We run walking training for people with paralysed or very weak legs, in clinics and at clients' homes, and we build our own kit. I need a powered walking exoskeleton for the legs, worn over clothes and used with forearm crutches. We'd build 20 a year. Clients weigh up to 80 kg, so 800 N on one foot. They measure 420 to 480 mm from hip to knee, 460 to 540 mm from shoe sole to knee and 300 to 380 mm across the hips. They keep their own shoes on: up to 280 mm long, 95 wide, 90 at the heel. Our therapists' figures are 64 N m at the hip in walking and 79 N m at the knee in standing up. It should walk at 1 km/h in 400 mm steps, let the hip swing back 15 degrees, and sit on a chair with hips and knees at 90.

Keep it under 25 kg with crutches, and under 700 mm wide without them at every setting, for doorways. Use is indoors and on dry paving. It must run for an hour at 200 W average, on 36 V so our 42 V chargers fit. Client and therapist must each be able to stop it, the client without letting go of a crutch. If it stops or loses power, nobody may drop. Our stock crutches have a 22 mm tube and a 21 mm handle tube with a 15 mm bore. One technician should refit it to the next client in 15 minutes with hex keys.

Aim for 15,000 euros a set in parts and shop time, with no big bill before the first one. We have a workshop with welding, a press brake, lathes and CNC mills. Outside we can get casting, extrusion, moulding, 3D printing, laser cutting, sewing, circuit boards, heat treatment and plating.

---

**1. What the legs ask of a joint**

Standing up needs 79 N m at the knee and walking 64 N m at the hip. At 1 km/h a stride of two 400 mm steps lasts 2.9 s. In the model's swing the knee bends about 42° in a sixth of that. This is 88°/s on average and about 137°/s at the peak of a smooth motion.

The frame also loads itself sideways. On one foot, about 27 kg hangs 245 mm inboard of the leg at the widest setting: 27 × 9.81 × 0.245 = 65 N m. This moment, more than the drive torque, sizes the arms.

**2. Power four joints and spring the ankles**

Powered ankles would push off better. Gear, motor and brake weigh 1.7 kg a joint, so two more would add 3.4 kg at the worst place, the foot. Mass and price both rule them out. The ankles get springs.

**3. One flat drive for hips and knees**

A long servo motor on the joint axis, say 100 mm with its brake, would make the frame about 730 mm wide at the widest setting. I take a flat 90 mm motor and set it 120 mm down the link, beside the gear. That space is there anyway, and the cover is only 52 mm deep. It also leaves the joint's axis free: a rod from the output runs through the hollow input shaft and turns a magnet under an angle sensor, so the true joint angle is read.

- Ratio: a size 25 strain wave gear gives 101:1 and a 20 to 24 tooth belt 1.2:1, so 121:1.
- Speed: 3,600 rpm / 121 = 178°/s, against 137 in the model's stride.
- Torque: 0.6 N m × 121 × about 0.7 efficiency = 51 N m. The gear limits this to 47 rated and 110 peak. 79 N m takes 0.93 N m at the motor, whose peak is 1.5.
- Bearings: the gear's crossed roller bearing carries the joint. Two 6901 bearings carry only the input shaft.
- Holding: a spring-applied brake of 1.2 N m on the motor shaft holds 1.2 × 121 = 145 N m at the joint when power goes.

Using the same module four times makes 80 a year, with one set of fixtures and spares.

**4. A plate that is both bone and gearbox wall**

A tube with brackets would need gear, motor and slide aligned at assembly. Instead each link is a 12 mm plate of 7075, with the gear's pilot and all holes milled in one set-up. A pocket leaves a 2.5 mm floor and 7 mm flanks. The servo module sheds its heat into that floor.

The hip arm's neck is the narrow place: about 40 × 10 mm, with a 1.5 mm recess in each face. At the widest setting 65 N m sideways gives about 140 MPa and 64 N m of drive torque another 25, so about 165 MPa. At the 110 N m peak it is about 185 MPa, and more at holes and corners, still to be tested, also for fatigue. 6061 yields at about 275, which leaves too little for them, so arms and sliders are 7075.

A pin in a curved slot stops each powered joint 5° beyond the controller's range, and 2° beyond the straight knee. The range is 110° forward and 20° back at the hip, and 0 to 105° at the knee.

**5. Fitting the next client with a hex key**

Thigh and shank slide in 10 mm steps, from 410 to 490 and from 410 to 520 mm. A stepless clamp would let left and right differ, so an index pin sets the length and two M6 screws hold it. Two link plates would touch at a thigh of 402, which sets the lower limit.

At the waist, two bent 60 × 10 bars slide in a channel across the backpack. They set the width between the hip posts from 305 to 405 in steps of 20. Their eight screws lie between the two back pads, within reach.

**6. An ankle in the height of a shoe sole**

The pivot sits outside the foot, 56 mm above the floor. A roller in the strut's tail, 20 mm below the pivot, pushes two hardened plungers.

- In front, a coil spring lifts the toes: 33 N/mm × 6 mm × 20 mm = 4 N m. Foot, shoe and sole, about 3 kg some 70 mm ahead of the pivot, need about 2.
- Behind, a polyurethane spring of 345 N/mm holds the shank up, with 27 N m at 10° of lean and 47 at 20°. A steel coil of that stiffness would not fit in 24.5 mm.

The foot is a layered sole: 4 mm tread, 6 mm plate, 9 mm ribbed spacer and 2 mm insole. The shoe stands only 21 mm up. Three film sensors in each sole tell when heel and ball bear weight.

**7. Stopping without dropping anyone**

The therapist has a stop button on the backpack, and the client one under the thumb at the end of each crutch grip. The backpack button opens two separate channels, and either one stops the motors and sets the brakes. The remotes report by radio every 50 ms, and 0.2 s of silence counts as a stop. So does a motor whose angle disagrees with its joint's, as after a broken belt. A wire down the crutch would snag, and the client needs both hands. The remote clamps round the stock crutch, which carries the weight and is not drilled. Only the handle's end plug gives way to the thumb button.

**8. Energy and cables**

The battery is 36 V, 8 Ah: 288 Wh for the 200 Wh asked. With 6 Ah, or 216 Wh, the hour would be missed once 8% of the capacity is lost; 8 Ah still give 288 × 0.8 = 230 Wh when a fifth is lost. The 20 cells weigh about 70 g each instead of 47, to bear the 40 A peak, and add 0.5 kg. The battery rides in the backpack with the power and main boards. It is 218 mm wide and leaves 3 mm at each side wall, which a foam pad fills above the vents. Each leg has one 7.5 mm cable from backpack to hip and one from hip to knee, unbroken from board to board. The glands at the knee lean 32° outward, so the cable clears the covers in sitting. A thin lead climbs each strut from the sole.

**9. Making 20 a year**

No mould or casting pattern pays back at 20 to 80 pieces.

- Milled: link plates, arms, sliders, ankle brackets, hip blocks and backpack body.
- Turned: hubs, shafts, caps, pins and plungers. Journals and plungers are ground.
- Laser-cut: clamps, mounts, sole plates and cuffs. The cuffs are then rolled.
- Printed in PA12: covers with 2 mm walls, backpack lid, remotes and sole spacers. Left and right differ only in their cable ports, which costs nothing in print.
- Cut and sewn: pads, straps and belt.
- Bought: gears, motors, brakes, servo modules, belts, bearings, battery, ankle springs of polyurethane, bindings and crutches.

**10. Assembly and service**

1. Equip the backpack; add waist bars, back plate, hip arms, blocks and posts.
2. Build each drive on the bench. Both input bearings go on before cap and hub, while an anvil still reaches the other end of the shaft.
3. Hang the thighs, then sliders, knee drives, struts and feet.
4. Run the cables, then close covers and lid.
5. Fit cuffs, straps, belt and remotes.

Four screws open a leg cover, once its cable glands are loosened. The belt is checked at each service, because the brake acts through it.

**11. Check against the brief**

- Leg lengths: met. Thigh 410 to 490; sole to knee 445 to 555.
- Hips: met, 289 to 389 between the pads.
- Shoes: met. Insole 309 long, 101 inside the heel band, 105 between the strap screws.
- 800 N on one foot: to be tested. On the ball I estimate 300 MPa and 10 mm of flex in the sole plate. 7075 yields at about 500, but 1,250 strides an hour would tire it at 300. A plate of 8 mm instead of 6 would see about 169; its thickness must be settled first.
- 64 and 79 N m: met as peaks, under the 110 allowed. Both exceed the 47 rated, so the motors' heat in an hour of walking is to be tested. Holding a leg straight out takes about 87 N m and cannot last.
- 1 km/h in 400 mm steps: not shown. The drive gives 178 against 137°/s, but that comes from the model's stride, with steps of only about 220 mm. The joints allow 2 × 900 × sin 13° = 405 mm; the knee's speed in such steps must be worked out, also on a low battery.
- Hip 15° back, sitting at 90°: met, 20° back and 110 and 105°. Sitting bends the leg cables tighter than they like, so they wear. Before release they need longer loops or a wider path.
- Width: met, about 610 mm over the knee cables at the widest setting.
- Mass: missed. I budgeted 24.3 kg with crutches; the parts add up to about 28.0 kg, plus 0.3 of wire. The four brakes and the 8 Ah stay all the same, and I know no cheap way to shed 3.3 kg: would you accept that, or pay for a lighter frame?
- One hour at 200 W, 36 V: met. 288 Wh last 1.44 h, and the 230 Wh left when a fifth is lost last 1.15 h. Ten cells charge to 42 V; do your chargers have a 5.5 × 2.1 mm plug and give at most 2 A?
- Stops and holding: missed, because a broken belt would release its joint. The torque is met, as the brake holds 145 N m and the gear bears 110, against 79. The stop chain is to be tested. Before release the brake must move to the gear's input shaft, where it holds 1.2 × 101 = 121 N m without the belt. Its room there has to be worked out; 13 mm more on each cover would make the frame 636 mm wide. The model still has the brakes on the motor shafts.
- Crutches: met on size, with a 22 mm seat for the tube and a 14.9 mm bush in the 15 mm bore. The button's lead leaves by a 5 mm vent near the handle's weld: do yours have one?
- Indoors and dry paving: not shown. Grip and wear of the rubber treads need a trial on both.
- Refit in 15 minutes: to be tested. It takes 16 screws, and the cuffs have no height setting.
- 15,000 euros: not costed. Quotes and shop hours must be added up before release. The shared drive, sprung ankles, stock crutches and absence of moulds serve it.
- The shank cuff, open on its inner side, is the softer of the two cuffs: an estimated 6 to 9 mm of give. If the knee wanders in fitting trials, the cuff must be thicker than 4 mm.

design.py (build123d, millimetres) builds the pieces and their assembly, and ends with product, the parts list, where each made piece names the folder of its shop programs. Its other words: bodies: what moves as one, the first standing still; joins: how the copies of a body hold; joints: a tree, each at 0 in the pose drawn; stops: copies that meet at the end of a range; couples: gears, screws, belts and cables; followers: pushed along until they touch; springs: their two ends; order: each copy with the way it comes from, and how far; show: about six seconds of the product at work; stands: false if it is held, hung or bolted down; beside: lies by the product; carries: the load of its use; yearly: how many are made in a year; spec: the ratings, loads, sizes and flows of such a product; drives: what moves each axis; tools: tool points with their payload; balances: it walks, flies, swims or balances; harnesses: wires and cables with their ends, holds and runs, cut to length. Part 1 of 4:

FILE: design.py
"""Lower limb walking exoskeleton: powered hips and knees, sprung ankles, a backpack and two radio crutches."""

import functools
import math

from build123d import *


# ---- Skeleton and pose. A link's own axes: X across, Y up along it, Z outward from the face that its cover sits on.
LEFT, RIGHT = 1, -1
SIDES = (LEFT, RIGHT)
THIGH, SHANK, ANKLE_HEIGHT, PELVIS = 420, 480, 56, 305
TRUNK_LEAN = 10
THIGH_LEAN = {LEFT: 4, RIGHT: -20}
SHANK_LEAN = {LEFT: 11.5, RIGHT: 6}
FOOT_LEAN = {LEFT: 0, RIGHT: 4}

# ---- Metric screws
PITCH = {3: 0.5, 4: 0.7, 5: 0.8, 6: 1.0}
CLEAR = {3: 3.4, 4: 4.5, 5: 5.5, 6: 6.6}
CAP_HEAD = {3: (5.5, 2.5), 4: (7, 3), 5: (8.5, 4), 6: (10, 5)}  # ISO 4762: head, key
BUTTON_HEAD = {3: (5.7, 1.65, 2), 4: (7.6, 2.2, 2.5), 5: (9.5, 2.75, 3), 6: (10.5, 3.3, 4)}  # ISO 7380: head, height, key
SUNK_HEAD, SUNK_BELOW = {5: (11.2, 3)}, 0.1  # ISO 10642: head, key
INSERT_D, INSERT_L = 4, 6
LEAD_IN, EDGE_BREAK, PILOT_PLAY, PIN_PRESS = 0.5, 0.3, 0.04, 0.02


def polar(r, angle, about=(0, 0)):
    return (about[0] + r * math.cos(math.radians(angle)), about[1] + r * math.sin(math.radians(angle)))


def circle_of(d, count, first=0, about=(0, 0)):
    return [polar(d / 2, first + 360 * k / count, about) for k in range(count)]


def both(*spots):
    return [(way * x, y) for x, y in spots for way in (1, -1)]


# ---- Leg cover
HEAD_R, BODY_R, NECK_R, TAIL_Y = 63, 55, 70, -280
COVER_SECTION = [(0, 0), (10, 0.6), (20, 2.6), (30, 6.8), (38.5, 12.5), (45.5, 19.5), (50, 27), (52, 36)]  # height, inset
COVER_DEPTH, COVER_WALL = COVER_SECTION[-1][0], 2
PRINT_DIAGONAL = 45  # a cover lies across the printer's chamber
BADGE_D, BADGE_RING, BADGE_DEPTH = 52, 2, 0.7
VENT_Y, VENT_PITCH, VENT_COUNT, VENT_Z, VENT_L, VENT_W, VENT_SLANT = -156, 8.5, 10, 19, 20, 2, 50
COVER_SCREWS, COVER_BOSS = both((45, -50), (45, -288)), 9
PORTS = {"top": ((0, 0), 90, 50, 30, 0), "flank": ((0, -72), 0, 46, 30.5, 32), "tail": ((0, TAIL_Y), -25, 46, 30.5, 32)}  # from, heading, reach, height, outward tilt
SPARE_PORTS, SPARE_PORT = {**PORTS, "flank": ((0, -78), 0, 52, 21, 15)}, 5
GLAND_D, GLAND_THREAD, GLAND_FLATS, GLAND_CAP, GLAND_L, GLAND_SEAT, GLAND_WELL, PANEL, BUS_CABLE_D = 12, 8, 15, (4, 11), 22, 18.5, 23, 3, 7.5  # cable gland M12x1.5

# ---- Link plate
PLATE_T, PLATE_LEDGE, PLATE_RIM, FLOOR_Z = 12, 2, 6, -9.5
POCKET_TOP, POCKET_R, ISLAND_D, GEAR_PASS = -60, 5.2, 13, 90
PLATE_FLANK, FLANK_BLEND = 7, 35  # the flanks carry the leg's bending, and widen gently into the head

# ---- Strain wave unit of size 25 with its crossed roller bearing
GEAR_D, GEAR_Z0, GEAR_Z1, GEAR_RATIO = 110, -3, 15, 101
GEAR_SCREWS = circle_of(102, 12, 15)
OUTPUT_D, OUTPUT_BORE, OUTPUT_Z, OUTPUT_THREAD = 88, 63, -7, 9
OUTPUT_SCREWS = circle_of(76, 12, 15)
FLEX_BORE, WAVE_BORE, WAVE_Z0, WAVE_Z1 = 62, 24, -4, 2.5
WAVE_SCREWS = circle_of(30, 4, 45)
CAP_RING, HUB_RING, RING_CORD, RING_GROOVE = 90, 66, 1.5, (2, 1.2)

# ---- Input shaft, bearings 6901, cap, hub and angle sensor
BEARING_BORE, BEARING_D, BEARING_W, SHOULDER_D = 12, 24, 6, 15
BEARING_SEAT, INNER_BEARING_Z, OUTER_BEARING_Z = BEARING_D + 0.01, -11.5, 10  # H7: the outer rings slide in by hand
JOURNAL, END_FLOAT = BEARING_BORE + 0.005, 0.3  # k5
SHAFT_BORE, SHAFT_FLANGE, SHAFT_FLANGE_Z, SHAFT_END_D = 4.8, 37, 5.5, 10
KEY_W, KEY_L, KEYSEAT_R, KEYWAY_R, PULLEY_SCREW_L = 3, 10, SHAFT_END_D / 2 - 1.8, SHAFT_END_D / 2 + 1.4, 6  # DIN 6885 A 3x3x10
CAP_Z, CAP_TOP, CAP_CROWN, SEAL_D, SEAL_W = 18, 20, 64, 19, 3
CAP_D, CAP_LIP, CAP_BOSS, CAP_LUG, CAP_RELIEF = 113, 2.5, 34, 7, (86, 0.5)
SPIGOT_D, SPIGOT_Z, HUB_FLOOR, HUB_HOLLOW = 30, -20, -12.5, (34, 64, 5)  # the hollow: from, to, depth
ROD_D, ROD_HEAD, ROD_HEAD_Z, ROD_TOP, ROD_TIP, ROD_RELIEF, MAGNET_D, MAGNET_T = 4, 9, 34.5, 37.8, -19.5, 1.5, 6, 2
ROD_FLATS, ROD_THREAD, ROD_NECK = 8, 3, 2.2
SENSOR_POSTS, SENSOR_Z, SENSOR_BOARD, BOARD_T = both((27, 0)), 40, (62, 26, -6), 1.6

# ---- Motor and HTD 5M belt stage
MOTOR_Y, MOTOR_D, MOTOR_BACK, MOTOR_FACE, MOTOR_PILOT, MOTOR_TAB = -120, 90, -8.5, 18, 22, 56
MOTOR_SCREWS = circle_of(56, 3, 30)
MOUNT_T, POST_D, MOUNT_R, BELT_TRAVEL = 3, 12, 43, 3
MOUNT_POSTS = [(0, -66), *both((38, -160))]
TIE_X, TIE_Y = 39.5, -126
BELT_PITCH, BELT_W, BELT_BACK, PITCH_LINE, MOTOR_TEETH, INPUT_TEETH = 5, 9, 1.7, 0.57, 20, 24
PULLEY_Z0, PULLEY_Z1 = 21.5, 33.5
BELT_Z = (PULLEY_Z0 + PULLEY_Z1) / 2

# ---- Spring-applied brake on the end of the motor's shaft
BRAKE_D, BRAKE_Z0, BRAKE_FACE, BRAKE_Z1, BRAKE_HUB, BRAKE_HUB_Z, BRAKE_DISC = 56, 34, 42, 47, 17, 40.5, (42, 44, 45.5)  # the disc: diameter, from, to
BRAKE_POSTS, BRAKE_POST_D, BRAKE_POST_THREAD = circle_of(50, 3, 90), 5.4, 9

# ---- Joint board and its servo module
DRIVE_Y, DRIVE_SIZE, DRIVE_PIN_D, THERMAL_PAD, PAD_GAP = -209, (55, 46, 15), 1.6, 2, 1.5
JOINT_BOARD, JOINT_BOARD_Y = (90, 94), -231
JOINT_BOARD_Z = FLOOR_Z + PAD_GAP + DRIVE_SIZE[2]
JOINT_BOARD_SCREWS = both((40, -208), (40, -270))

# ---- Output arms and length slides
ARM_T, ARM_Z, DISC_R = 10, -15, 63
ARM_BACK = ARM_Z - ARM_T
STOP_R, STOP_D, STOP_L, STOP_SLOT, STOP_SEAT, STOP_COLLAR, STOP_PRESS = 54, 8, 6.5, 9, (10, 8.5), (14, 2.5), 0.025
STOP_MARGIN, STRAIGHT_MARGIN = 5, 2  # degrees from the controller's limits to the stops; the second at the straight knee
HIP_RANGE, KNEE_RANGE, ANKLE_RANGE = (-110, 20), (0, 105), (-30, 20)  # from the straight leg; positive swings the lower end rearward, and lifts the toes
DISC_WINDOW, RIM_WINDOW, HIP_WINDOW, KNEE_WINDOW = (25.5, 13, 36), 10, (320, 75), (145, 98)  # radius, width, angle; width; from, angle
SLIDE_W, SLIDE_PLAY, SLIDE_SLOT = 44, 0.2, 9
THIGH_SPAN, SHANK_SPAN, SET_STEP = (410, 490), (410, 520), 10  # at a thigh of 402 the two link plates would meet
CLAMP_Y, CLAMP_PITCH, CLAMP_SIZE, INDEX_X, INDEX_D, INDEX_L = -275, 60, (38, 78, 5), 13, 5, 12
INDEX_HOLE = INDEX_D + 0.1
CLAMP_SCREWS = [(0, CLAMP_Y + way * CLAMP_PITCH / 2) for way in (1, -1)]
GUIDE_SIZE, GUIDE_SCREWS = (66, 88, 12), both((27.5, -240), (27.5, -310))
BRIDGE_Y, BRIDGE_SIZE, BRIDGE_SCREWS = -178, (76, 40, 20), both((32, -177), (32, -192))
INNER_COVER_D, INNER_COVER_H, INNER_COVER_SCREWS = 2 * DISC_R - 2, 7, both((24, 0))

# ---- Waist frame: X rearward and Y up from the hip axis
WAIST_Y, WAIST_H, WAIST_T, WAIST_BEND, WAIST_FRONT = 140, 60, 10, 30, -18
POST_X, POST_W, POST_T, POST_TOP, POST_SLOT, POST_SLOT_Y, POST_BAR = 6, 32, 8, 314, (7, 100), 256, 6
TONGUE_W, TONGUE_TOP, NECK_W = 34, 168, 62
NECK_RECESS = 1.5  # in both faces of the hip arm, with a web between them
BLOCK_W, BLOCK_Y0, BLOCK_Y1, BLOCK_FACE, BLOCK_CORNER, BLOCK_EDGE = 72, 98, 180, 7, 7, 6
SEAM_W, SEAM_DEPTH, SEAM_RUN, BLOCK_TAB, BLOCK_TAB_AT = 2, 2.5, 26, 6, (148, -5)  # a seam runs round a tab, from the top down the rear face
BLOCK_HOLLOW, BLOCK_HOLLOWS = (16, 26, 2), [(-16, WAIST_Y), (29, WAIST_Y)]
BLOCK_BACK = ARM_BACK - WAIST_T - POST_T
BLOCK_SCREWS = [(x, WAIST_Y + way * y) for x, y in ((-2, 19), (10, 7)) for way in (1, -1)]
PINCH_SCREWS = [WAIST_Y - 19, WAIST_Y + 19]
HALF = PELVIS / 2 - BLOCK_BACK
WAIST_HALF = HALF + ARM_BACK - WAIST_T / 2
WRAP_FROM, WRAP_TO, WRAP_T = 116, 48, 2.5
BELT_H, BELT_T, BELT_FRONT, BUCKLE_BAR = 90, 3, -112, 30

# ---- Backpack: X to the right, Y up from the waist arms, Z rearward from its front face
PACK_X, PACK_HALF, PACK_TOP, PACK_BOTTOM, PACK_CORNER = 155, 115, 148, -160, 16
NOTCH_HALF, NOTCH_Y, NOTCH_R = 101, (54, 32, -8, -24), 10
PACK_SEAM, PACK_FLOOR, LID_EDGE, LID_CROWN, LID_WALL = 28, 2, 53, 68, 2.5
CROWN_INSET, CROWN_SLOPE = (78, 14), 2.2
CROWN = Plane(Pos(0, 0, LID_CROWN) * Rot(-CROWN_SLOPE, 0, 0))
FACET_SLOPE = 4.8
FACET = Plane(Pos(0, 0, LID_EDGE + 2 + PACK_TOP * math.tan(math.radians(FACET_SLOPE))) * Rot(-FACET_SLOPE, 0, 0))  # the V-shaped flat that falls to the upper edge
CHANNEL, CHANNEL_ROOF, ARM_BOSS_Z, ARM_ROW, ARM_GAP = 8, 12, 20, 21, 2.5
ARM_SCREWS = both(*[(x, way * ARM_ROW) for x in (60, 80) for way in (1, -1)])
LID_SCREWS = both((104, 137), (106, -54), (104, -149))
PACK_VENTS, PACK_VENT, SIDE_Z = [84 + 5 * k for k in range(4)] + [-89 - 6 * k for k in range(7)], (12, 2.5), 15
JACK_Y, STOP_Y, STOP_BUTTON_D, STOP_BUTTON_L, SWITCH_D, SWITCH_L, PACK_GLAND = 70, 116, 16, 26, 12, 20, (5, 20)
JACK_D, JACK_RING, PANEL_PLAY = 8, (17, 2, 0.5), 0.2  # the ring: middle diameter, width, depth
WINDOWS, WINDOW, EMBLEM = [(0, 34), (0, 4)], (34, 20), (0, 74)
BATTERY_Y, BATTERY, BATTERY_STRAP, BATTERY_SEAT = -101, (218, 76, 46), (60, 1.5), 12
BATTERY_PAD, BATTERY_GAP = (56, 50, 3), 2
BATTERY_END_PAD, BATTERY_END_Z = (56, 20, 3), 32  # fills the gap to the side wall, above the vents
BATTERY_SCREWS = both(*[(18, BATTERY_Y + way * 48) for way in (1, -1)])
POWER_BOARD, POWER_BOARD_Y, POWER_BOARD_Z = (130, 96), 90, 11
POWER_BOARD_SCREWS, MAIN_FUSE, FUSE_PEG = both((60, 47), (60, 133)), (4.5, 74), 2.4
MAIN_BOARD, MAIN_BOARD_Z, MAIN_BOARD_SCREWS = (90, 60), 18, both((40, 25), (40, -25))
BACK_PLATE, BACK_PAD, BACK_PAD_Y, PAD_CORNER, PAD_CLOTH = (194, 280, 3), (188, 100, 20), 87, 18, 1
BACK_PLATE_Z = CHANNEL - WAIST_T - BACK_PLATE[2]

# ---- Cuffs: X rearward, Y toward the other leg, Z up. A course lists its ends and the rounds that it turns about (x, y, radius; negative to the right).
CUFF_Y, CUFF_SCREW_X, CUFF_FRONT, CUFF_CORNER, CUFF_NECK = -165, 29, -56, 16, 9
NECK_RUN = 12  # degrees of the thigh cuff's bend, in which the neck's round runs out into the band
CUFF_Z = -PLATE_T - BRIDGE_SIZE[2]
THIGH_CUFF = dict(t=6, high=150, strap=50, rows=[0], course=[(CUFF_FRONT, 3, 0), (35, 54, 51), (68, 127, 0)],
                  front=[(-74, 32, -24), (-22, 78, -76), (36, 132, -24)], lap=165)
SHANK_CUFF = dict(t=4, high=104, strap=38, rows=[24, -24], course=[(CUFF_FRONT, 2, 0), (35, 52, 50), (11, 74, 74), (68, 125, 0)],
                  front=[(-67, 17.5, -12.5), (-55, 57, -24), (-14, 84, -60), (36, 122, -24)], lap=175)  # open on the inner side, for calves to 130 across
CUFF_BAND, CUFF_WING_ANGLE, WING_TAPER, LINER_T, LINER_LIP, SIDE_PAD = 60, 26, (56, 33), 10, 5, (76, 66, 8)
WEBBING, STRAP_SLOT, STRAP_BAR, STRAP_TAIL, LAP_GAP = 1.5, 5, 8, 15, 0.1
TAB_L, TAB_W, RING_WIRE = 38, 30, 3

# ---- Ankle: X rearward and Y up from its pivot
AXLE_D, AXLE_HEAD, BUSH_D, BUSH_L, BUSH_FLANGE, FORK_W, FORK_GAP = 12, (16, 3), 14, 8, (20, 1), 34, 22.6  # flanged bushes ISO 3547 12x14x9 and their end play
CLIP_D, CLIP_OUTER, CLIP_T, CLIP_GROOVE, CLIP_Z = 9, 18.5, 1.1, 1.15, -FORK_W - 0.1
STRUT_END_R, STRUT_TAPER = 13, (25, 115)
STRUT_END_T, STRUT_STEP, STRUT_BLEND = 20, 12, 4  # inside the fork the strut is twice as thick
TAIL_R, TAIL_END, STOP_POCKET, STOP_POCKET_TOP, STOP_POCKET_R = 20, 44, 27, -28, 3.2
ROLLER_D, ROLLER_W, ROLLER_RACE, ROLLER_PIN, ROLLER_SLOT_Y = 19, 12, 14.7, 6, -8.7  # yoke roller NATV6
PLUNGER_Y, PLUNGER_D, PLUNGER_PLAY, PLUNGER_L, PLUNGER_NOSE, PLUNGER_BORE, PLUNGER_SEAT = -19.5, 28, 0.06, 24.5, (11, 4.5), 25, 7.5
SPRING_GUIDE, BARREL_VENT = (8, 16), (2, (0, PLUNGER_Y - 12.5))
SPRING_D, SPRING_WIRE, SPRING_COILS, SPRING_FREE, SPRING_FITTED = 24, 3.6, 6, 50, 44  # lifts the toes with 4 N m, and 0.23 more for each degree that they drop
STANCE_D, STANCE_BORE, STANCE_FREE, STANCE_FITTED = 20, 8.5, 25, 24.5  # holds the shank up with 27 N m at 10 degrees of lean, and 47 at 20
FORK_FRONT, FORK_REAR = -ROLLER_D / 2 - PLUNGER_SEAT - SPRING_FITTED, ROLLER_D / 2 + PLUNGER_SEAT + STANCE_FITTED
CHEEK_R, CHEEK_BLEND, FORK_EDGE, BARREL_TOP = 14, 6.5, 3, PLUNGER_Y + FORK_W / 2
END_PLATE_T, END_PLATE_SCREWS = 5, circle_of(36, 4, 45, (0, PLUNGER_Y))
FORK_SCREWS = [(x, way * 11) for x in (FORK_FRONT + 18, FORK_REAR - 16) for way in (1, -1)]

# ---- Foot: X rearward, Y toward the other foot, Z up from the floor under the ankle
HEEL_X, HEEL_R, WAIST_OF_SOLE, BALL, BALL_R = 16, 50, -26, (-185, 0), 58
TREAD_T, SOLE_T, SPACER_T, INSOLE_T = 4, 6, 9, 2
SOLE_TOP = TREAD_T + SOLE_T
FOOT_TOP = SOLE_TOP + SPACER_T + INSOLE_T
FORK_Y, EAR_LEDGE, EAR_ROOT, EAR_BLEND = -73, 1, -105, 60
SOLE_WINDOWS = [((-213, 0), (40, 62)), ((-140, 33), (34, 28)), ((30, 27), (30, 22)), ((30, -27), (30, 22))]  # middle, size
HEEL_BOTTOM, HEEL_TOP, HEEL_CORNER, HEEL_T, HEEL_FRONT, HEEL_TAB, TAB_REACH = 21, 50, 10, 2, -22, 28, 31
HEEL_SCREWS = [(HEEL_FRONT + x, way * (TAB_REACH + 7)) for x in (7, HEEL_TAB - 7) for way in (1, -1)]
LUG_X, LUG_Y, LUG_W, LUG_TIP, LUG_EYE, LUG_REACH, LUG_HOLE, INSTEP_LEAN, INSTEP_RISE = -95, 57, 42, 18, 35, 24, (13, 25), 12, 20
LUG_SCREWS = [(LUG_X + x, way * (LUG_Y - 17)) for x in (7, -7) for way in (1, -1)]
SPACER_SCREWS, SPACER_FLOOR, SPACER_ROOF, RIB, RIB_PITCH = [(54, 0), (-200, 42), (-200, -42)], 3, 2.5, 2, 18
CELLS, CELL_D, CELL_T, CELL_TAIL, PUCK, SOLE_BOARD_T = [(22, 0), (-175, 24), (-175, -24)], 18.3, 0.5, (19, 7), (12, 12), 1
PUCK_HOLE = PUCK[0] + 2.5  # room for its bulge
CELL_HEADINGS = (180, -90, 90)
LEAD_X, LEAD_D, TIE_MOUNT, STRUT_TIE_Y, FOOT_TIE_Y = -68, 3.6, (12.5, 12.5, 3), 55, -13

# ---- Crutch: Z up its tube from the remote, Y along the grip
CRUTCH_AT = {LEFT: (-238, -378, 220), RIGHT: (-150, 378, 0)}  # the hand's place, and how far the tip is lifted
CRUTCH_TILT = {LEFT: (0, 32, 0), RIGHT: (0, 3, 180)}
TUBE_D, TUBE_WALL, LOWER_TUBE_D, TUBE_TOP = 22, 1.4, 19, 226
TUBE_END, CRUTCH_TIP, LEG_ABOVE_BUTTON = -640, -890, 30  # from grip to tip 900 as set, and 738 to 981 by its holes
TIP_D, TIP_EDGE, ARM_CUFF_D, ARM_CUFF_H, YOKE, SLEEVE_L, HINGE, RIVET_Z = 38, 15, 94, 40, 36, 62, (-9, TUBE_TOP + 17), TUBE_TOP - 22
CRUTCH_HOLES, FOREARM_HOLES = [-320 - 27 * k for k in range(10)], [85 + 22 * k for k in range(4)]
CRUTCH_BUTTON, BUTTON_D = CRUTCH_HOLES[6], 7
GRIP_Z, GRIP_D, GRIP_L, GRIP_FROM, HANDLE_D, HANDLE_WALL, HANDLE_L = 10, 32, 105, 17, 21, 3, 114
HANDLE_BORE, HANDLE_HOLE, BUTTON_BUSH, LEAD_WAY = HANDLE_D - 2 * HANDLE_WALL, (5, -14), (8, 4), (6, -15)  # diameter, place; spigot, flange; width, place
REMOTE_W, REMOTE_L, REMOTE_HALF, REMOTE_LID, REMOTE_WALL, REMOTE_CORNER = 42, 136, 15, 16.5, 2, 4
REMOTE_SCREWS, REMOTE_BOARD, REMOTE_BOARD_SCREWS, REMOTE_BOSS = both((16, 62.5), (16, -62.5)), (35, 112), both((13.5, 52), (13.5, -35)), 3
REMOTE_SLIT, REMOTE_SCREW_Z, REMOTE_HOLLOW = 0.6, -9.5, (36, 72, 12)
REMOTE_DIMPLES, REMOTE_NOTCH = [(12, 58), (4, 44)], (-46, 9, 3)  # the notch: place, length, height
KEYPAD, KEYPAD_Y, LAMP, LAMP_D = (32, 20, 2), -47, (0, 2), 5

# ---- Plugs on the boards, and the nets on their pins
POWER, SIGNAL = ["GND", "VMOT"], ["VLOG", "SAFE", "CANH", "CANL"]
BUS = POWER + SIGNAL
PHASES = ["U", "V", "W"]
FEEDBACK = ["+5V", "GND", "HALL1", "HALL2", "HALL3", "ENC_A", "ENC_B", "NTC"]
ANGLE = ["+3V3", "GND", "CS", "SCK", "MISO", "MOSI"]
SOLE = ["+3V3", "GND", "HEEL", "BALL1", "BALL2"]
LINK = ["+12V", "GND", "CANH", "CANL", "RUN", "COILS_SEEN", "SAFE_SEEN", "DUMP_SEEN"]
STOP_LOOPS = ["+12V", "ARMED_A", "+12V", "ARMED_B"]
COIL, THUMB = ["COIL", "COIL_LOW"], ["STOP", "GND"]
JOINT_PLUGS = {"J1": (32, -239), "J2": (-32, -239), "J3": (12, -240), "J4": (-12, -239), "J5": (-13, -255), "J6": (0, -272), "J7": (33, -254), "J8": (-33, -254), "J9": (3, -255)}
POWER_PLUGS = {"J1": (0, 57), "J2": (-48, 107.5), "J3": (48, 107.5), "J4": (48, 66), "J5": (54, 120), "J6": (-48, 68), "J7": (-26, 58), "J8": (-48, 92), "J9": (48, 92)}
DRIVE_PINS = [(JOINT_PLUGS["J3"][0] + 3.96 * k, DRIVE_Y - 19) for k in (-1, 0, 1, -4, -6)]
MAIN_PLUG, SOLE_PLUG = (-26, 20), (-32, 0)

HIP_HEIGHT = ANKLE_HEIGHT + THIGH * math.cos(math.radians(THIGH_LEAN[LEFT])) + SHANK * math.cos(math.radians(SHANK_LEAN[LEFT]))
ON_BASE = (Align.CENTER, Align.CENTER, Align.MIN)
MIDDLE = [(0, 0)]


# ======== Features that many pieces share ========

def boss(d, z0, z1, at=MIDDLE, on=Plane.XY, mode=Mode.ADD):
    """Round bosses between two heights over a plane."""
    with Locations(*[on.location * Pos(x, y, min(z0, z1)) for x, y in at]):
        Cylinder(d / 2, abs(z1 - z0), align=ON_BASE, mode=mode)


def bore(d, z0, z1, at=MIDDLE, on=Plane.XY):
    boss(d, z0, z1, at, on, Mode.SUBTRACT)


def blind_thread(d, mouth, end, at=MIDDLE, on=Plane.XY):
    """Tapped holes, drilled three pitches deeper than their thread."""
    bore(d, mouth, end, at, on)
    bore(d - PITCH[d], end, end + math.copysign(3 * PITCH[d], end - mouth), at, on)


def pad(w, h, z0, z1, at=MIDDLE, corner=0, on=Plane.XY, mode=Mode.ADD):
    """Rectangular pads between two heights over a plane."""
    with BuildSketch(on.offset(min(z0, z1)), mode=Mode.PRIVATE) as outline:
        with Locations(*at):
            RectangleRounded(w, h, corner) if corner else Rectangle(w, h)
    extrude(outline.sketch, abs(z1 - z0), mode=mode)


def pocket(w, h, z0, z1, at=MIDDLE, corner=0, on=Plane.XY):
    pad(w, h, z0, z1, at, corner, on, Mode.SUBTRACT)


def hexagon(across, z0, z1, mode=Mode.ADD):
    with BuildSketch(Plane.XY.offset(z0), mode=Mode.PRIVATE) as outline:
        RegularPolygon(across / 2, 6, major_radius=False)
    extrude(outline.sketch, z1 - z0, mode=mode)


def half_section(*points):
    """The sketch of a round piece, as (radius, z)."""
    with BuildSketch(Plane.XZ, mode=Mode.PRIVATE) as outline:
        Polygon(*points, align=None)
    return outline.sketch


def rims(builder, *which):
    """The round edges about the Z axis that have these (diameter, z)."""
    return [e for e in builder.edges().filter_by(GeomType.CIRCLE) if any(abs(2 * e.radius - d) < 0.01 and (e.arc_center - Vector(0, 0, z)).length < 0.01 for d, z in which)]


def corners(builder, *spots):
    """The sketch's corners that lie nearest to these spots."""
    return [builder.vertices().sort_by_distance((x, y, 0))[0] for x, y in spots]


def straights(course, offset=0):
    """The straights of a course from round to round: start, end and heading. The offset lies to the left."""
    runs = []
    for (x0, y0, r0), (x1, y1, r1) in zip(course, course[1:]):
        heading = math.degrees(math.atan2(y1 - y0, x1 - x0) - math.asin((r1 - r0) / math.hypot(x1 - x0, y1 - y0)))
        runs.append((polar(offset - r0, heading + 90, (x0, y0)), polar(offset - r1, heading + 90, (x1, y1)), heading))
    return runs


def laid_back(rounds, offset, to):
    """The end of a band that runs back beside these right-hand rounds, as far as an angle on the first of them."""
    back = [(x, y, offset - r) for x, y, r in rounds[::-1]]
    x, y, r = back[-1]
    return [*back, (*polar(2, to + 90, polar(r, to, (x, y))), 0)]


def strip(course, t, on=Plane.XY):
    """The edge of a strip of thickness t that follows a course."""
    with BuildSketch(on, mode=Mode.PRIVATE) as edge:
        with BuildLine():
            left, right = straights(course, t / 2), straights(course, -t / 2)
            for runs in (left, right):
                for start, end, _ in runs:
                    Line(start, end)
                for (_, end, heading), (start, _, _) in zip(runs, runs[1:]):
                    TangentArc(end, start, tangent=polar(1, heading))
            Line(left[0][0], right[0][0])
            Line(left[-1][1], right[-1][1])
        make_face()
    return edge.sketch


# ======== Drive module: the same at both hips and both knees ========

def keyhole(inset, z):
    """The outline of a leg cover: a round head that blends into a narrower body."""
    centre = (BODY_R + NECK_R, -math.sqrt((HEAD_R + NECK_R) ** 2 - (BODY_R + NECK_R) ** 2))
    x, y = polar(HEAD_R - inset, math.degrees(math.atan2(centre[1], centre[0])))
    half = BODY_R - inset
    with BuildSketch(Plane.XY.offset(z), mode=Mode.PRIVATE) as outline:
        with BuildLine():
            ThreePointArc((x, y), (0, HEAD_R - inset), (-x, y))
            RadiusArc((-x, y), (-half, centre[1]), NECK_R + inset)
            Line((-half, centre[1]), (-half, TAIL_Y))
            ThreePointArc((-half, TAIL_Y), (0, TAIL_Y - half), (half, TAIL_Y))
            Line((half, TAIL_Y), (half, centre[1]))
            RadiusArc((half, centre[1]), (x, y), NECK_R + inset)
        make_face()
    return outline.sketch


@functools.cache
def cover_body(wall):
    """The cover's outer body, or what lies so far under its skin."""
    rows = [(-1 if wall == COVER_WALL else 0, wall)]
    for before, (z, inset), after in zip(COVER_SECTION, COVER_SECTION[1:], COVER_SECTION[2:]):
        slope = math.atan2(after[1] - before[1], after[0] - before[0])
        rows.append((z - wall * math.sin(slope), inset + wall * math.cos(slope)))
    rows.append((COVER_DEPTH - wall, COVER_SECTION[-1][1] + wall / 4))
    with BuildPart(mode=Mode.PRIVATE) as body:
        loft([keyhole(inset, z) for z, inset in rows])
    return body.part


def port(name, side, places=PORTS):
    """The seat of a gland in a cover; its Z points out. The two at the knee lean outward, so that their cable passes over the covers in sitting."""
    centre, heading, reach, z, tilt = places[name]
    level, rise = polar(1, tilt)
    (x, y), (dx, dy) = polar(reach, heading, centre), polar(level, heading)
    return Plane((side * x, y, z), x_dir=(-dy, side * dx, 0), z_dir=(side * dx, dy, rise))


@functools.cache
def cover_shell():
    with BuildPart(mode=Mode.PRIVATE) as room:
        add(cover_body(COVER_WALL))
        pocket(3 * COVER_BOSS, COVER_BOSS, -2, COVER_DEPTH, [(x + math.copysign(COVER_BOSS, x), y) for x, y in COVER_SCREWS], COVER_BOSS / 2 - 0.1)
    with BuildPart(mode=Mode.PRIVATE) as shell:
        add(cover_body(0))
        add(room.part, mode=Mode.SUBTRACT)
        bore(INSERT_D, 0, INSERT_L + 3, COVER_SCREWS)
        with BuildSketch(Plane.XY.offset(COVER_DEPTH)):
            Circle(BADGE_D / 2)
            Circle(BADGE_D / 2 - BADGE_RING, mode=Mode.SUBTRACT)
            Circle(BADGE_D / 3)
        extrude(amount=-BADGE_DEPTH, mode=Mode.SUBTRACT)
        with BuildSketch(Plane.YZ):
            with Locations(*[(VENT_Y - k * VENT_PITCH, VENT_Z) for k in range(VENT_COUNT)]):
                Rectangle(VENT_L, VENT_W, rotation=-VENT_SLANT)
        extrude(amount=HEAD_R, both=True, mode=Mode.SUBTRACT)
    return shell.part


def make_cover(side, ports):
    diagonal = Rot(0, 0, PRINT_DIAGONAL)
    with BuildPart() as cover:
        add(diagonal * cover_shell())
        for name in PORTS:
            seat = Plane(diagonal * port(name, side, PORTS if name in ports else SPARE_PORTS).location)
            if name in ports:
                with BuildPart():  # a well that joins the seat to the wall all round
                    boss(GLAND_WELL, -PANEL, GLAND_L, on=seat)
                    add(diagonal * cover_body(COVER_WALL / 2), mode=Mode.INTERSECT)
                bore(GLAND_SEAT, 0, GLAND_L, on=seat)
                bore(GLAND_SEAT, -GLAND_THREAD, -PANEL, on=seat)
                bore(GLAND_D + 0.3, -PANEL, 0, on=seat)
            else:
                bore(SPARE_PORT, -8, 8, on=seat)
    return cover.part


def make_thigh_cover(side):
    return make_cover(side, ("top", "tail"))


def make_shank_cover(side):
    return make_cover(side, ("flank",))


def make_link_plate():
    inside, tail = BODY_R + PLATE_LEDGE - PLATE_FLANK, TAIL_Y + PLATE_RIM - PLATE_FLANK
    with BuildPart() as plate:
        extrude(keyhole(-PLATE_LEDGE, -PLATE_T), PLATE_T, dir=(0, 0, 1))
        with BuildSketch(Plane.XY.offset(FLOOR_Z)) as hollow:
            with Locations((0, (POCKET_TOP + tail) / 2)):
                Rectangle(2 * inside, POCKET_TOP - tail)
            with Locations((0, tail)):
                Circle(inside)
            (board_x, upper_y), (_, lower_y), (_, cover_y), (post_x, post_y) = *JOINT_BOARD_SCREWS[::2], COVER_SCREWS[2], MOUNT_POSTS[1]
            lugs = [(post_x, post_y, post_y), (board_x, upper_y, upper_y), (board_x, lower_y, cover_y)]
            for x, y0, y1 in lugs:
                with Locations(*both((inside, (y0 + y1) / 2))):
                    RectangleRounded(2 * (inside - x) + ISLAND_D, y0 - y1 + ISLAND_D, 6, mode=Mode.SUBTRACT)
            with Locations((0, POCKET_TOP)):
                SlotCenterToCenter(2 * (POCKET_TOP - MOUNT_POSTS[0][1]), ISLAND_D, rotation=90, mode=Mode.SUBTRACT)
            roots = [(inside, y) for _, y0, y1 in lugs for y in (y0 + ISLAND_D / 2, y1 - ISLAND_D / 2)]
            fillet(corners(hollow, *both((ISLAND_D / 2, POCKET_TOP), *roots)), POCKET_R)
            fillet(corners(hollow, *both((inside, POCKET_TOP))), FLANK_BLEND)
        extrude(amount=-FLOOR_Z, mode=Mode.SUBTRACT)
        bore(GEAR_D, GEAR_Z0, 0)  # H7 pilot of the gear housing
        bore(GEAR_PASS, -PLATE_T, 0)
        chamfer(rims(plate, (GEAR_D, 0)), EDGE_BREAK)
        bore(STOP_SEAT[0], -PLATE_T, 0, [(0, -STOP_R)])
        for d, spots in ((4, GEAR_SCREWS), (5, MOUNT_POSTS), (CLEAR[3], COVER_SCREWS), (CLEAR[5], GUIDE_SCREWS), (CLEAR[4], BRIDGE_SCREWS)):
            bore(d, -PLATE_T, 0, spots)
        blind_thread(3, 0, -8, JOINT_BOARD_SCREWS)
        boss(16, FLOOR_Z, 0, CLAMP_SCREWS)
        bore(6, -PLATE_T, 0, CLAMP_SCREWS)
        pocket(LEAD_D + 1, 3 * PLATE_RIM, -LEAD_D - 1, 0, [(0, TAIL_Y - BODY_R)])  # way for the sole's lead
    return plate.part


def make_stop_pin(grinding_stock=0):
    """Its collar lies on the link plate, and is shut in between plate and arm."""
    (seat, deep), (collar, high) = STOP_SEAT, STOP_COLLAR
    shank = seat + STOP_PRESS + 2 * grinding_stock
    with BuildPart() as pin:
        boss(shank, 0, deep)
        boss(collar, -high, 0)
        boss(STOP_D, -high - STOP_L, -high)
        chamfer(rims(pin, (shank, deep)), LEAD_IN + grinding_stock)
        chamfer(rims(pin, (STOP_D, -high - STOP_L)), LEAD_IN)
    return pin.part


def ring_groove(ring_bore, face, way):
    width, depth = RING_GROOVE
    r = (ring_bore + RING_CORD - width) / 2
    revolve(half_section((r, face), (r + width, face), (r + width, face + way * depth), (r, face + way * depth)), Axis.Z, mode=Mode.SUBTRACT)


def make_gear_housing():
    """Outer ring of the crossed roller bearing, with the hat-shaped flexspline."""
    flex, race, outer = FLEX_BORE / 2, OUTPUT_D / 2 + 0.05, (GEAR_D - PILOT_PLAY) / 2
    with BuildPart() as housing:
        revolve(half_section((flex, WAVE_Z0 - 1), (flex + 0.4, WAVE_Z0 - 1), (flex + 0.4, GEAR_Z1 - 2.5), (race, GEAR_Z1 - 2.5), (race, 8), (race + 3, 5), (race, 2),
                             (race, GEAR_Z0), (outer, GEAR_Z0), (outer, GEAR_Z1), (flex, GEAR_Z1)), Axis.Z)
        chamfer(rims(housing, (2 * outer, GEAR_Z0)), LEAD_IN)
        ring_groove(CAP_RING, GEAR_Z1, -1)
        bore(CLEAR[4], GEAR_Z0, GEAR_Z1, GEAR_SCREWS)
    return housing.part


def make_gear_output():
    """Circular spline, which is the inner ring of the crossed roller bearing."""
    inner, race = OUTPUT_BORE / 2, OUTPUT_D / 2
    with BuildPart() as ring:
        revolve(half_section((inner, OUTPUT_Z), (race, OUTPUT_Z), (race, 2), (race + 3, 5), (race, 8), (race, GEAR_Z1 - 3), (inner, GEAR_Z1 - 3)), Axis.Z)
        ring_groove(HUB_RING, OUTPUT_Z, 1)
        bore(4, OUTPUT_Z, OUTPUT_Z + OUTPUT_THREAD, OUTPUT_SCREWS)
    return ring.part


def make_wave_generator():
    with BuildPart() as cam:
        boss(FLEX_BORE - 0.1, WAVE_Z0, WAVE_Z1)
        bore(WAVE_BORE, WAVE_Z0, WAVE_Z1)
        bore(3, WAVE_Z0, WAVE_Z1, WAVE_SCREWS)
    return cam.part


def key_body(mode, z=BELT_Z):
    with BuildSketch(Plane.YZ.offset(KEYSEAT_R), mode=Mode.PRIVATE) as outline:
        with Locations((0, z)):
            SlotOverall(KEY_L, KEY_W, rotation=90)
    extrude(outline.sketch, KEY_W, mode=mode)


def make_pulley_key():
    with BuildPart() as key:
        key_body(Mode.ADD)
    return key.part


def make_input_shaft(grinding_stock=0):
    journal, pilot, end = JOURNAL + 2 * grinding_stock, WAVE_BORE - PILOT_PLAY, SHAFT_END_D - PILOT_PLAY
    with BuildPart() as shaft:
        boss(journal, INNER_BEARING_Z, PULLEY_Z0)  # ground to k5 for bearings 6901
        boss(SHOULDER_D, INNER_BEARING_Z + BEARING_W, OUTER_BEARING_Z)
        boss(pilot, WAVE_Z0, WAVE_Z1)
        boss(SHAFT_FLANGE, WAVE_Z1, SHAFT_FLANGE_Z)
        boss(end, PULLEY_Z0, PULLEY_Z1)
        chamfer(rims(shaft, (journal, INNER_BEARING_Z), (journal, PULLEY_Z0)), LEAD_IN + grinding_stock)
        chamfer(rims(shaft, (pilot, WAVE_Z0), (end, PULLEY_Z1)), LEAD_IN)
        bore(SHAFT_BORE, INNER_BEARING_Z, PULLEY_Z1)
        bore(CLEAR[3], WAVE_Z1, SHAFT_FLANGE_Z, WAVE_SCREWS)
        key_body(Mode.SUBTRACT)
    return shaft.part


def make_bearing_cap():
    """Its lip centres it on the gear's outer ring. It clamps only the flexspline's rim, and stands clear of all that flexes."""
    relief, deep = CAP_RELIEF
    with BuildPart() as cap:
        boss(CAP_D, GEAR_Z1 - CAP_LIP, CAP_Z)
        bore(GEAR_D, GEAR_Z1 - CAP_LIP, GEAR_Z1)  # H7 on the gear housing
        bore(relief, GEAR_Z1, GEAR_Z1 + deep)
        with BuildSketch(Plane.XY.offset(OUTER_BEARING_Z)) as middle:
            Circle(CAP_BOSS / 2)
            SlotCenterToCenter(math.dist(*SENSOR_POSTS) - 1, CAP_LUG)
            fillet(corners(middle, *both((CAP_BOSS / 2, CAP_LUG / 2), (CAP_BOSS / 2, -CAP_LUG / 2))), POCKET_R)
        extrude(amount=CAP_Z - OUTER_BEARING_Z)
        boss(CAP_CROWN, CAP_Z, CAP_TOP)
        bore(BEARING_SEAT, OUTER_BEARING_Z, OUTER_BEARING_Z + BEARING_W + END_FLOAT)  # H7 for bearing 6901
        bore(SEAL_D, OUTER_BEARING_Z, CAP_TOP)
        chamfer(rims(cap, (GEAR_D, GEAR_Z1 - CAP_LIP), (BEARING_SEAT, OUTER_BEARING_Z), (CAP_D, CAP_Z), (CAP_CROWN, CAP_TOP), (SEAL_D, CAP_TOP)), LEAD_IN)
        bore(CLEAR[4], GEAR_Z1, CAP_Z, GEAR_SCREWS)
        blind_thread(3, CAP_TOP, CAP_TOP - 6.5, SENSOR_POSTS)
    return cap.part


def make_output_hub():
    pilot, spigot, top = OUTPUT_BORE - PILOT_PLAY, SPIGOT_D - PILOT_PLAY, INNER_BEARING_Z + BEARING_W
    with BuildPart() as hub:
        boss(OUTPUT_D, ARM_Z, OUTPUT_Z)
        boss(pilot, OUTPUT_Z, top)
        boss(spigot, SPIGOT_Z, ARM_Z)
        bore(BEARING_SEAT, INNER_BEARING_Z, top)  # H7 for bearing 6901
        bore(SEAL_D, HUB_FLOOR, top)
        chamfer(rims(hub, (pilot, top), (BEARING_SEAT, top), (spigot, SPIGOT_Z), (OUTPUT_D, OUTPUT_Z)), LEAD_IN)
        add(Pos(0, 0, ARM_Z) * make_sleeve(*HUB_HOLLOW), mode=Mode.SUBTRACT)
        bore(ROD_THREAD, SPIGOT_Z, HUB_FLOOR)
        bore(CLEAR[4], ARM_Z, OUTPUT_Z, OUTPUT_SCREWS)
    return hub.part


def make_magnet_rod():
    with BuildPart() as rod:
        boss(ROD_THREAD, ROD_TIP, HUB_FLOOR - ROD_RELIEF)
        boss(ROD_NECK, HUB_FLOOR - ROD_RELIEF, HUB_FLOOR)  # thread relief
        boss(ROD_D, HUB_FLOOR, ROD_HEAD_Z)
        boss(ROD_HEAD, ROD_HEAD_Z, ROD_TOP)
        chamfer(rims(rod, (ROD_THREAD, ROD_TIP)), LEAD_IN)
        bore(MAGNET_D + 0.1, ROD_TOP - MAGNET_T, ROD_TOP)
        pocket(2, ROD_HEAD, ROD_HEAD_Z, ROD_TOP, both((ROD_FLATS / 2 + 1, 0)))
    return rod.part


def make_sleeve(inner, outer, length):
    with BuildPart() as sleeve:
        boss(outer, 0, length)
        bore(inner, 0, length)
    return sleeve.part


def make_motor_post():
    with BuildPart() as post:
        boss(POST_D, 0, MOTOR_FACE)
        chamfer(rims(post, (POST_D, MOTOR_FACE)), LEAD_IN)
        bore(CLEAR[5], 0, MOTOR_FACE)
    return post.part


def make_motor_stator():
    with BuildPart() as stator:
        boss(MOTOR_D - 11, MOTOR_BACK + 3, MOTOR_FACE - 5)
        boss(MOTOR_D, MOTOR_FACE - 5, MOTOR_FACE - 3)
        boss(66, MOTOR_FACE - 3, MOTOR_FACE)
        boss(MOTOR_PILOT, MOTOR_FACE, MOTOR_FACE + 2)
        pad(36, 16, MOTOR_FACE - 5, MOTOR_FACE - 0.5, [(0, 8 - MOTOR_TAB)], 2)
        bore(SHAFT_END_D + 0.04, MOTOR_BACK, PULLEY_Z0)
        bore(5, MOTOR_FACE - 8, MOTOR_FACE, MOTOR_SCREWS)
    return stator.part


def make_motor_rotor():
    with BuildPart() as rotor:
        boss(MOTOR_D, MOTOR_BACK, MOTOR_FACE - 6)
        bore(MOTOR_D - 10, MOTOR_BACK + 2.5, MOTOR_FACE)
        bore(14, MOTOR_BACK, 0, circle_of(52, 6))
        boss(SHAFT_END_D - PILOT_PLAY, MOTOR_BACK, BRAKE_Z1)
        chamfer(rims(rotor, (SHAFT_END_D - PILOT_PLAY, BRAKE_Z1)), LEAD_IN)
        for z in (BELT_Z, BRAKE_HUB_Z):
            key_body(Mode.SUBTRACT, z)
    return rotor.part


def make_brake_body():
    """Magnet, springs, armature and back plate: without current they pinch the disc."""
    disc, low, high = BRAKE_DISC
    with BuildPart() as brake:
        boss(BRAKE_D, BRAKE_Z0, BRAKE_Z1)
        chamfer(rims(brake, (BRAKE_D, BRAKE_Z1)), LEAD_IN)
        bore(BRAKE_HUB + 2, BRAKE_Z0, BRAKE_Z1)
        bore(disc + 0.6, low, high)
        with BuildSketch(Plane.XY.offset(BRAKE_FACE)):
            with PolarLocations(BRAKE_D / 2, len(BRAKE_POSTS), 90):
                SlotCenterToCenter(BRAKE_D - 2 * math.hypot(*BRAKE_POSTS[0]), CAP_HEAD[3][0] + 0.5)
        extrude(amount=BRAKE_Z1 - BRAKE_FACE, mode=Mode.SUBTRACT)
        bore(CLEAR[3], BRAKE_Z0, BRAKE_FACE, BRAKE_POSTS)
    return brake.part


def make_brake_disc():
    low, high = BRAKE_HUB_Z - KEY_L / 2, BRAKE_HUB_Z + KEY_L / 2
    with BuildPart() as disc:
        boss(*BRAKE_DISC)
        boss(BRAKE_HUB, low, high)
        bore(SHAFT_END_D, low, high)
        pocket(KEYWAY_R, KEY_W, low, high, [(KEYWAY_R / 2, 0)])
    return disc.part


def make_brake_post():
    # Its hexagon head is sunk flush into the mount, whose metal flows into a groove behind it; both are left off
    with BuildPart() as post:
        boss(BRAKE_POST_D, MOTOR_FACE, BRAKE_Z0)
        bore(3, BRAKE_Z0 - BRAKE_POST_THREAD, BRAKE_Z0)
    return post.part


def make_motor_mount():
    posts = [(x, y - MOTOR_Y) for x, y in MOUNT_POSTS]
    with BuildPart() as mount:
        with BuildSketch() as outline:
            (_, top), (x, bottom) = posts[:2]
            Polygon((x + 8, bottom - 9), (x + 8, bottom + 9), (MOUNT_R - 1, bottom + 18), (MOUNT_R - 1, 12), (8, top + 9),
                    (-8, top + 9), (1 - MOUNT_R, 12), (1 - MOUNT_R, bottom + 18), (-x - 8, bottom + 9), (-x - 8, bottom - 9), align=None)
            fillet(outline.vertices(), 5)
            with Locations(*posts):
                SlotCenterToCenter(BELT_TRAVEL, CLEAR[5], rotation=90, mode=Mode.SUBTRACT)
            with Locations(*both((TIE_X - 3.5, TIE_Y - MOTOR_Y))):
                SlotOverall(8, 3, rotation=90, mode=Mode.SUBTRACT)
        extrude(amount=MOUNT_T)
        bore(MOTOR_PILOT + 0.3, 0, MOUNT_T)
        bore(CLEAR[5], 0, MOUNT_T, MOTOR_SCREWS)
        bore(BRAKE_POST_D, 0, MOUNT_T, BRAKE_POSTS)
    return mount.part


def tip_radius(teeth):
    return teeth * BELT_PITCH / (2 * math.pi) - PITCH_LINE


def make_pulley(teeth):
    with BuildPart() as pulley:
        with BuildSketch(Plane.XY.offset(PULLEY_Z0)):
            Circle(tip_radius(teeth))
            with PolarLocations(tip_radius(teeth) - 0.6, teeth):
                Circle(1.55, mode=Mode.SUBTRACT)
        extrude(amount=PULLEY_Z1 - PULLEY_Z0)
        for z in (PULLEY_Z0, PULLEY_Z1 - 1):
            boss(2 * tip_radius(teeth) + 5, z, z + 1)
        bore(SHAFT_END_D, PULLEY_Z0, PULLEY_Z1)
        pocket(KEYWAY_R, KEY_W, PULLEY_Z0, PULLEY_Z1, [(KEYWAY_R / 2, 0)])
        bore(4, 0, tip_radius(teeth), [(0, BELT_Z)], Plane.YZ)
    return pulley.part


def make_timing_belt():
    """The belt's back on the tips of both pulleys; its teeth are left off."""
    with BuildPart() as belt:
        for grow, mode in ((BELT_BACK, Mode.ADD), (0.02, Mode.SUBTRACT)):
            large, small = tip_radius(INPUT_TEETH) + grow, tip_radius(MOTOR_TEETH) + grow
            (x0, y0), (x1, y1), _ = straights([(0, 0, large), (0, MOTOR_Y, small)])[0]
            with BuildSketch(Plane.XY.offset(BELT_Z)):
                with BuildLine():
                    Line((x0, y0), (x1, y1))
                    ThreePointArc((x1, y1), (0, MOTOR_Y - small), (-x1, y1))
                    Line((-x1, y1), (-x0, y0))
                    ThreePointArc((-x0, y0), (0, large), (x0, y0))
                make_face()
            extrude(amount=BELT_W / 2, both=True, mode=mode)
    return belt.part


def make_slab(w, h, t, corner=0, holes=(), d=3.2, at=MIDDLE):
    """A plain plate, pad or bare board."""
    with BuildPart() as slab:
        pad(w, h, 0, t, at, corner)
        if holes:
            bore(d, 0, t, holes)
    return slab.part


def make_joint_board():
    with BuildPart() as board:
        pad(*JOINT_BOARD, 0, BOARD_T, [(0, JOINT_BOARD_Y)], 3)
        bore(3.2, 0, BOARD_T, JOINT_BOARD_SCREWS)
        bore(DRIVE_PIN_D, 0, BOARD_T, DRIVE_PINS)
    return board.part


def make_angle_board():
    w, h, y = SENSOR_BOARD
    return make_slab(w, h, BOARD_T, 3, SENSOR_POSTS, at=[(0, y)])


def make_slide_guide():
    w, length, high = GUIDE_SIZE
    with BuildPart() as guide:
        pad(w, length, -PLATE_T - high, -PLATE_T, [(0, CLAMP_Y)], 4)
        pocket(SLIDE_W + SLIDE_PLAY, length, -PLATE_T - high, ARM_Z, [(0, CLAMP_Y)])
        bore(5, -PLATE_T - high, -PLATE_T, GUIDE_SCREWS)
        bore(CLEAR[6], ARM_Z, -PLATE_T, CLAMP_SCREWS)
    return guide.part

def make_length_clamp():
    w, length, t = CLAMP_SIZE
    with BuildPart() as clamp:
        pad(w, length, 0, t, corner=12)
        bore(CLEAR[6], 0, t, [(x, y - CLAMP_Y) for x, y in CLAMP_SCREWS])
        bore(INDEX_D - PIN_PRESS, 0, t, [(INDEX_X, 0)])
    return clamp.part


def make_cuff_bracket():
    w, length, _ = BRIDGE_SIZE
    with BuildPart() as bracket:
        pad(w, length, CUFF_Z, -PLATE_T, [(0, BRIDGE_Y)], 4)
        pocket(SLIDE_W + 2, length, ARM_BACK - 2, -PLATE_T, [(0, BRIDGE_Y)])
        blind_thread(4, -PLATE_T, -PLATE_T - 10, BRIDGE_SCREWS)
        blind_thread(6, CUFF_Z, CUFF_Z + 14, both((CUFF_SCREW_X, CUFF_Y)))
    return bracket.part


def make_inner_cover():
    with BuildPart() as cover:
        boss(INNER_COVER_D, 0, INNER_COVER_H)
        fillet(rims(cover, (INNER_COVER_D, INNER_COVER_H)), 3)
        bore(INNER_COVER_D - 5, 0, INNER_COVER_H - 2)
        boss(11, 0, INNER_COVER_H, INNER_COVER_SCREWS)
        bore(CLEAR[3], 0, INNER_COVER_H, INNER_COVER_SCREWS)
        bore(6.5, INNER_COVER_H - 2, INNER_COVER_H, INNER_COVER_SCREWS)
    return cover.part


# ======== Arms and sliders ========

def curved_slot(r, width, start, angle):
    with BuildSketch(mode=Mode.PRIVATE) as slot:
        with BuildLine(mode=Mode.PRIVATE):
            way = CenterArc((0, 0), r, start, angle)
        SlotArc(way, width)
    extrude(slot.sketch, ARM_T, dir=(0, 0, 1), mode=Mode.SUBTRACT)


def output_disc(low, high, window):
    """Seat on the output hub, the slot whose ends stop the joint at these angles, and windows where no load passes."""
    slack, (r, width, angle) = math.degrees((STOP_SLOT - STOP_D) / 2 / STOP_R), DISC_WINDOW
    curved_slot(STOP_R, STOP_SLOT, 270 + low + slack, high - low - 2 * slack)
    curved_slot(STOP_R, RIM_WINDOW, *window)
    for middle in range(45, 360, 90):
        curved_slot(r, width, middle - angle / 2, angle)
    bore(SPIGOT_D, 0, ARM_T)
    bore(CLEAR[4], 0, ARM_T, OUTPUT_SCREWS)
    bore(3, 0, ARM_T, INNER_COVER_SCREWS)


def slide_end(span):
    return span[1] + CLAMP_SCREWS[0][1] + 14


def length_setting(span):
    """The slot for the clamp screws, and an index hole for each length."""
    with BuildSketch(mode=Mode.PRIVATE) as slot:
        with Locations((0, sum(span) / 2 + CLAMP_Y)):
            SlotCenterToCenter(span[1] - span[0] + CLAMP_PITCH, SLIDE_SLOT, rotation=90)
    extrude(slot.sketch, ARM_T, dir=(0, 0, 1), mode=Mode.SUBTRACT)
    bore(INDEX_HOLE, 0, ARM_T, [(INDEX_X, length + CLAMP_Y) for length in range(span[0], span[1] + 1, SET_STEP)])


def make_hip_arm():
    with BuildPart() as arm:
        with BuildSketch() as outline:
            Circle(DISC_R)
            flank = [(NECK_W / 2, 45), (TONGUE_W / 2, BLOCK_Y0 - 4), (TONGUE_W / 2, TONGUE_TOP)]
            Polygon(*flank, *[(-x, y) for x, y in flank[::-1]], align=None)
            fillet(corners(outline, *both(*flank)), 8)
        extrude(amount=ARM_T)
        with BuildSketch(Plane.XY, Plane.XY.offset(ARM_T - NECK_RECESS)) as recess:
            Polygon((19, 56), (8, 88), (-8, 88), (-19, 56), align=None)
            fillet(recess.vertices(), 4.5)
        extrude(amount=NECK_RECESS, mode=Mode.SUBTRACT)
        output_disc(HIP_RANGE[0] - STOP_MARGIN, HIP_RANGE[1] + STOP_MARGIN, HIP_WINDOW)
        bore(CLEAR[6], 0, ARM_T, BLOCK_SCREWS)
        chamfer(rims(arm, (SPIGOT_D, 0), (SPIGOT_D, ARM_T)), EDGE_BREAK)
    return arm.part


def make_thigh_slider():
    top = slide_end(THIGH_SPAN)
    with BuildPart() as slider:
        with BuildSketch() as outline:
            Circle(DISC_R)
            Rectangle(SLIDE_W, top, align=(Align.CENTER, Align.MIN))
            fillet(corners(outline, *both((SLIDE_W / 2, DISC_R))), 30)
            fillet(corners(outline, *both((SLIDE_W / 2, top))), 8)
        extrude(amount=ARM_T)
        output_disc(KNEE_RANGE[0] - STRAIGHT_MARGIN, KNEE_RANGE[1] + STOP_MARGIN, KNEE_WINDOW)
        length_setting(THIGH_SPAN)
        chamfer(rims(slider, (SPIGOT_D, 0), (SPIGOT_D, ARM_T)), EDGE_BREAK)
    return slider.part


def tail_flat(angle):
    """The flat of the strut's tail that stands upright at this end of the ankle's range: from beside the roller to the tail's end."""
    start = polar(math.copysign(STRUT_END_R, angle), -angle, (0, -TAIL_R))
    wall, drop = STRUT_END_R + abs(cam_lift(angle)), TAIL_R * math.cos(math.radians(angle))
    return start, polar(math.sqrt(TAIL_END ** 2 - wall ** 2) - drop, -90 - angle, start)


def make_ankle_strut(roughed=False):
    """Roughed, it has square steps and no slot for its roller."""
    front, rear = map(tail_flat, ANKLE_RANGE)
    low, high = (ARM_T - STRUT_END_T) / 2, (ARM_T + STRUT_END_T) / 2
    with BuildPart() as strut:
        with BuildSketch(Plane.XY.offset(low)) as outline:
            flank = [(STRUT_END_R, -TAIL_R), (STRUT_END_R, STRUT_TAPER[0]), (SLIDE_W / 2, STRUT_TAPER[1]), (SLIDE_W / 2, slide_end(SHANK_SPAN))]
            with BuildLine():
                Polyline(*flank, *[(-x, y) for x, y in flank[::-1]])
                # The tail: the roller's yoke, and below it a flat for each stop
                TangentArc((-STRUT_END_R, -TAIL_R), front[0], tangent=(0, -1))
                Polyline(*front, *rear[::-1])
                TangentArc((STRUT_END_R, -TAIL_R), rear[0], tangent=(0, -1))
            make_face()
            fillet(corners(outline, *both(*flank[1:])), 8)
            fillet(corners(outline, front[1], rear[1]), 1.5)
        extrude(amount=STRUT_END_T, dir=(0, 0, 1))
        step, blend = (STRUT_STEP + STRUT_BLEND, 0) if roughed else (STRUT_STEP, STRUT_BLEND)
        pocket(SHANK, STRUT_END_T, -SLIDE_W, SLIDE_W, [(step + SHANK / 2, z) for z in (-STRUT_END_T / 2, ARM_T + STRUT_END_T / 2)], blend, Plane.YZ)
        if not roughed:
            pocket(TAIL_END, ROLLER_W + SLIDE_PLAY, -SLIDE_W, SLIDE_W, [(ROLLER_SLOT_Y - TAIL_END / 2, ARM_T / 2)], STOP_POCKET_R, Plane.YZ)
        bore(BUSH_D, low, high)
        bore(ROLLER_PIN - PIN_PRESS, low, high, [(0, -TAIL_R)])
        length_setting(SHANK_SPAN)
        chamfer(rims(strut, (BUSH_D, low), (BUSH_D, high)), EDGE_BREAK)
    return strut.part


# ======== Waist frame ========

def make_hip_block(side):
    rear, (tab_y, tab_z), (*hollow, floor) = POST_X + BLOCK_W / 2, BLOCK_TAB_AT, BLOCK_HOLLOW
    with BuildPart() as block:
        pad(BLOCK_W, BLOCK_Y1 - BLOCK_Y0, BLOCK_BACK, BLOCK_FACE, [(POST_X, (BLOCK_Y0 + BLOCK_Y1) / 2)], BLOCK_CORNER)
        fillet(block.edges().group_by(Axis.Z)[-1], BLOCK_EDGE)
        # Seats of hip arm, waist arm and post, one behind the other
        pocket(TONGUE_W + SLIDE_PLAY, 2 * (WAIST_Y + (WAIST_H + SLIDE_PLAY) / 2 - BLOCK_Y0), BLOCK_BACK, ARM_Z, [(SLIDE_PLAY / 2, BLOCK_Y0)], POCKET_R)
        pocket(2 * (rear - WAIST_FRONT + 6), WAIST_H + SLIDE_PLAY, BLOCK_BACK, ARM_BACK + 0.3, [(rear, WAIST_Y)], POCKET_R)
        pocket(POST_W + SLIDE_PLAY, WAIST_H, BLOCK_BACK, BLOCK_BACK + POST_T + 0.3, [(POST_X, BLOCK_Y1)])
        pocket(*hollow, BLOCK_BACK, floor, BLOCK_HOLLOWS, POCKET_R)
        blind_thread(6, ARM_Z, ARM_Z + 14, BLOCK_SCREWS)
        bore(6, TONGUE_W / 2, rear, [(y, ARM_Z - ARM_T / 2) for y in PINCH_SCREWS], Plane.YZ)
        for face, end in ((Plane.YZ.offset(rear - SEAM_DEPTH), tab_y), (Plane.XZ.offset(-BLOCK_Y1), rear - SEAM_RUN)):
            with BuildSketch(face):
                with Locations((end + BLOCK_W / 2, tab_z)):
                    SlotOverall(BLOCK_W + 2 * SEAM_W, BLOCK_TAB + 2 * SEAM_W)
                    SlotOverall(BLOCK_W, BLOCK_TAB, mode=Mode.SUBTRACT)
            extrude(amount=SEAM_DEPTH, mode=Mode.SUBTRACT)
        if side == RIGHT:
            mirror(about=Plane.YZ, mode=Mode.REPLACE)
    return block.part


def make_hip_post():
    bottom = WAIST_Y - WAIST_H / 2 + 1
    with BuildPart() as post:
        pad(POST_W, POST_TOP - bottom, 0, POST_T, [(POST_X, (POST_TOP + bottom) / 2)], 7)
        with BuildSketch():
            with Locations((POST_X, POST_SLOT_Y)), GridLocations(POST_SLOT[0] + POST_BAR, 0, 2, 1):
                SlotOverall(POST_SLOT[1], POST_SLOT[0], rotation=90)
        extrude(amount=POST_T, mode=Mode.SUBTRACT)
        bore(CLEAR[6], 0, POST_T, BLOCK_SCREWS)
    return post.part


def make_hip_pad():
    return make_slab(POST_W + 12, WAIST_H + 6, SIDE_PAD[2], 8, BLOCK_SCREWS, 11, [(POST_X, WAIST_Y)])


WAIST_REAR = PACK_X + CHANNEL - WAIST_T / 2
WAIST_COURSE = [(WAIST_FRONT, 0, 0), (WAIST_REAR - WAIST_BEND, WAIST_BEND, WAIST_BEND), (WAIST_REAR, WAIST_HALF - ARM_GAP, 0)]
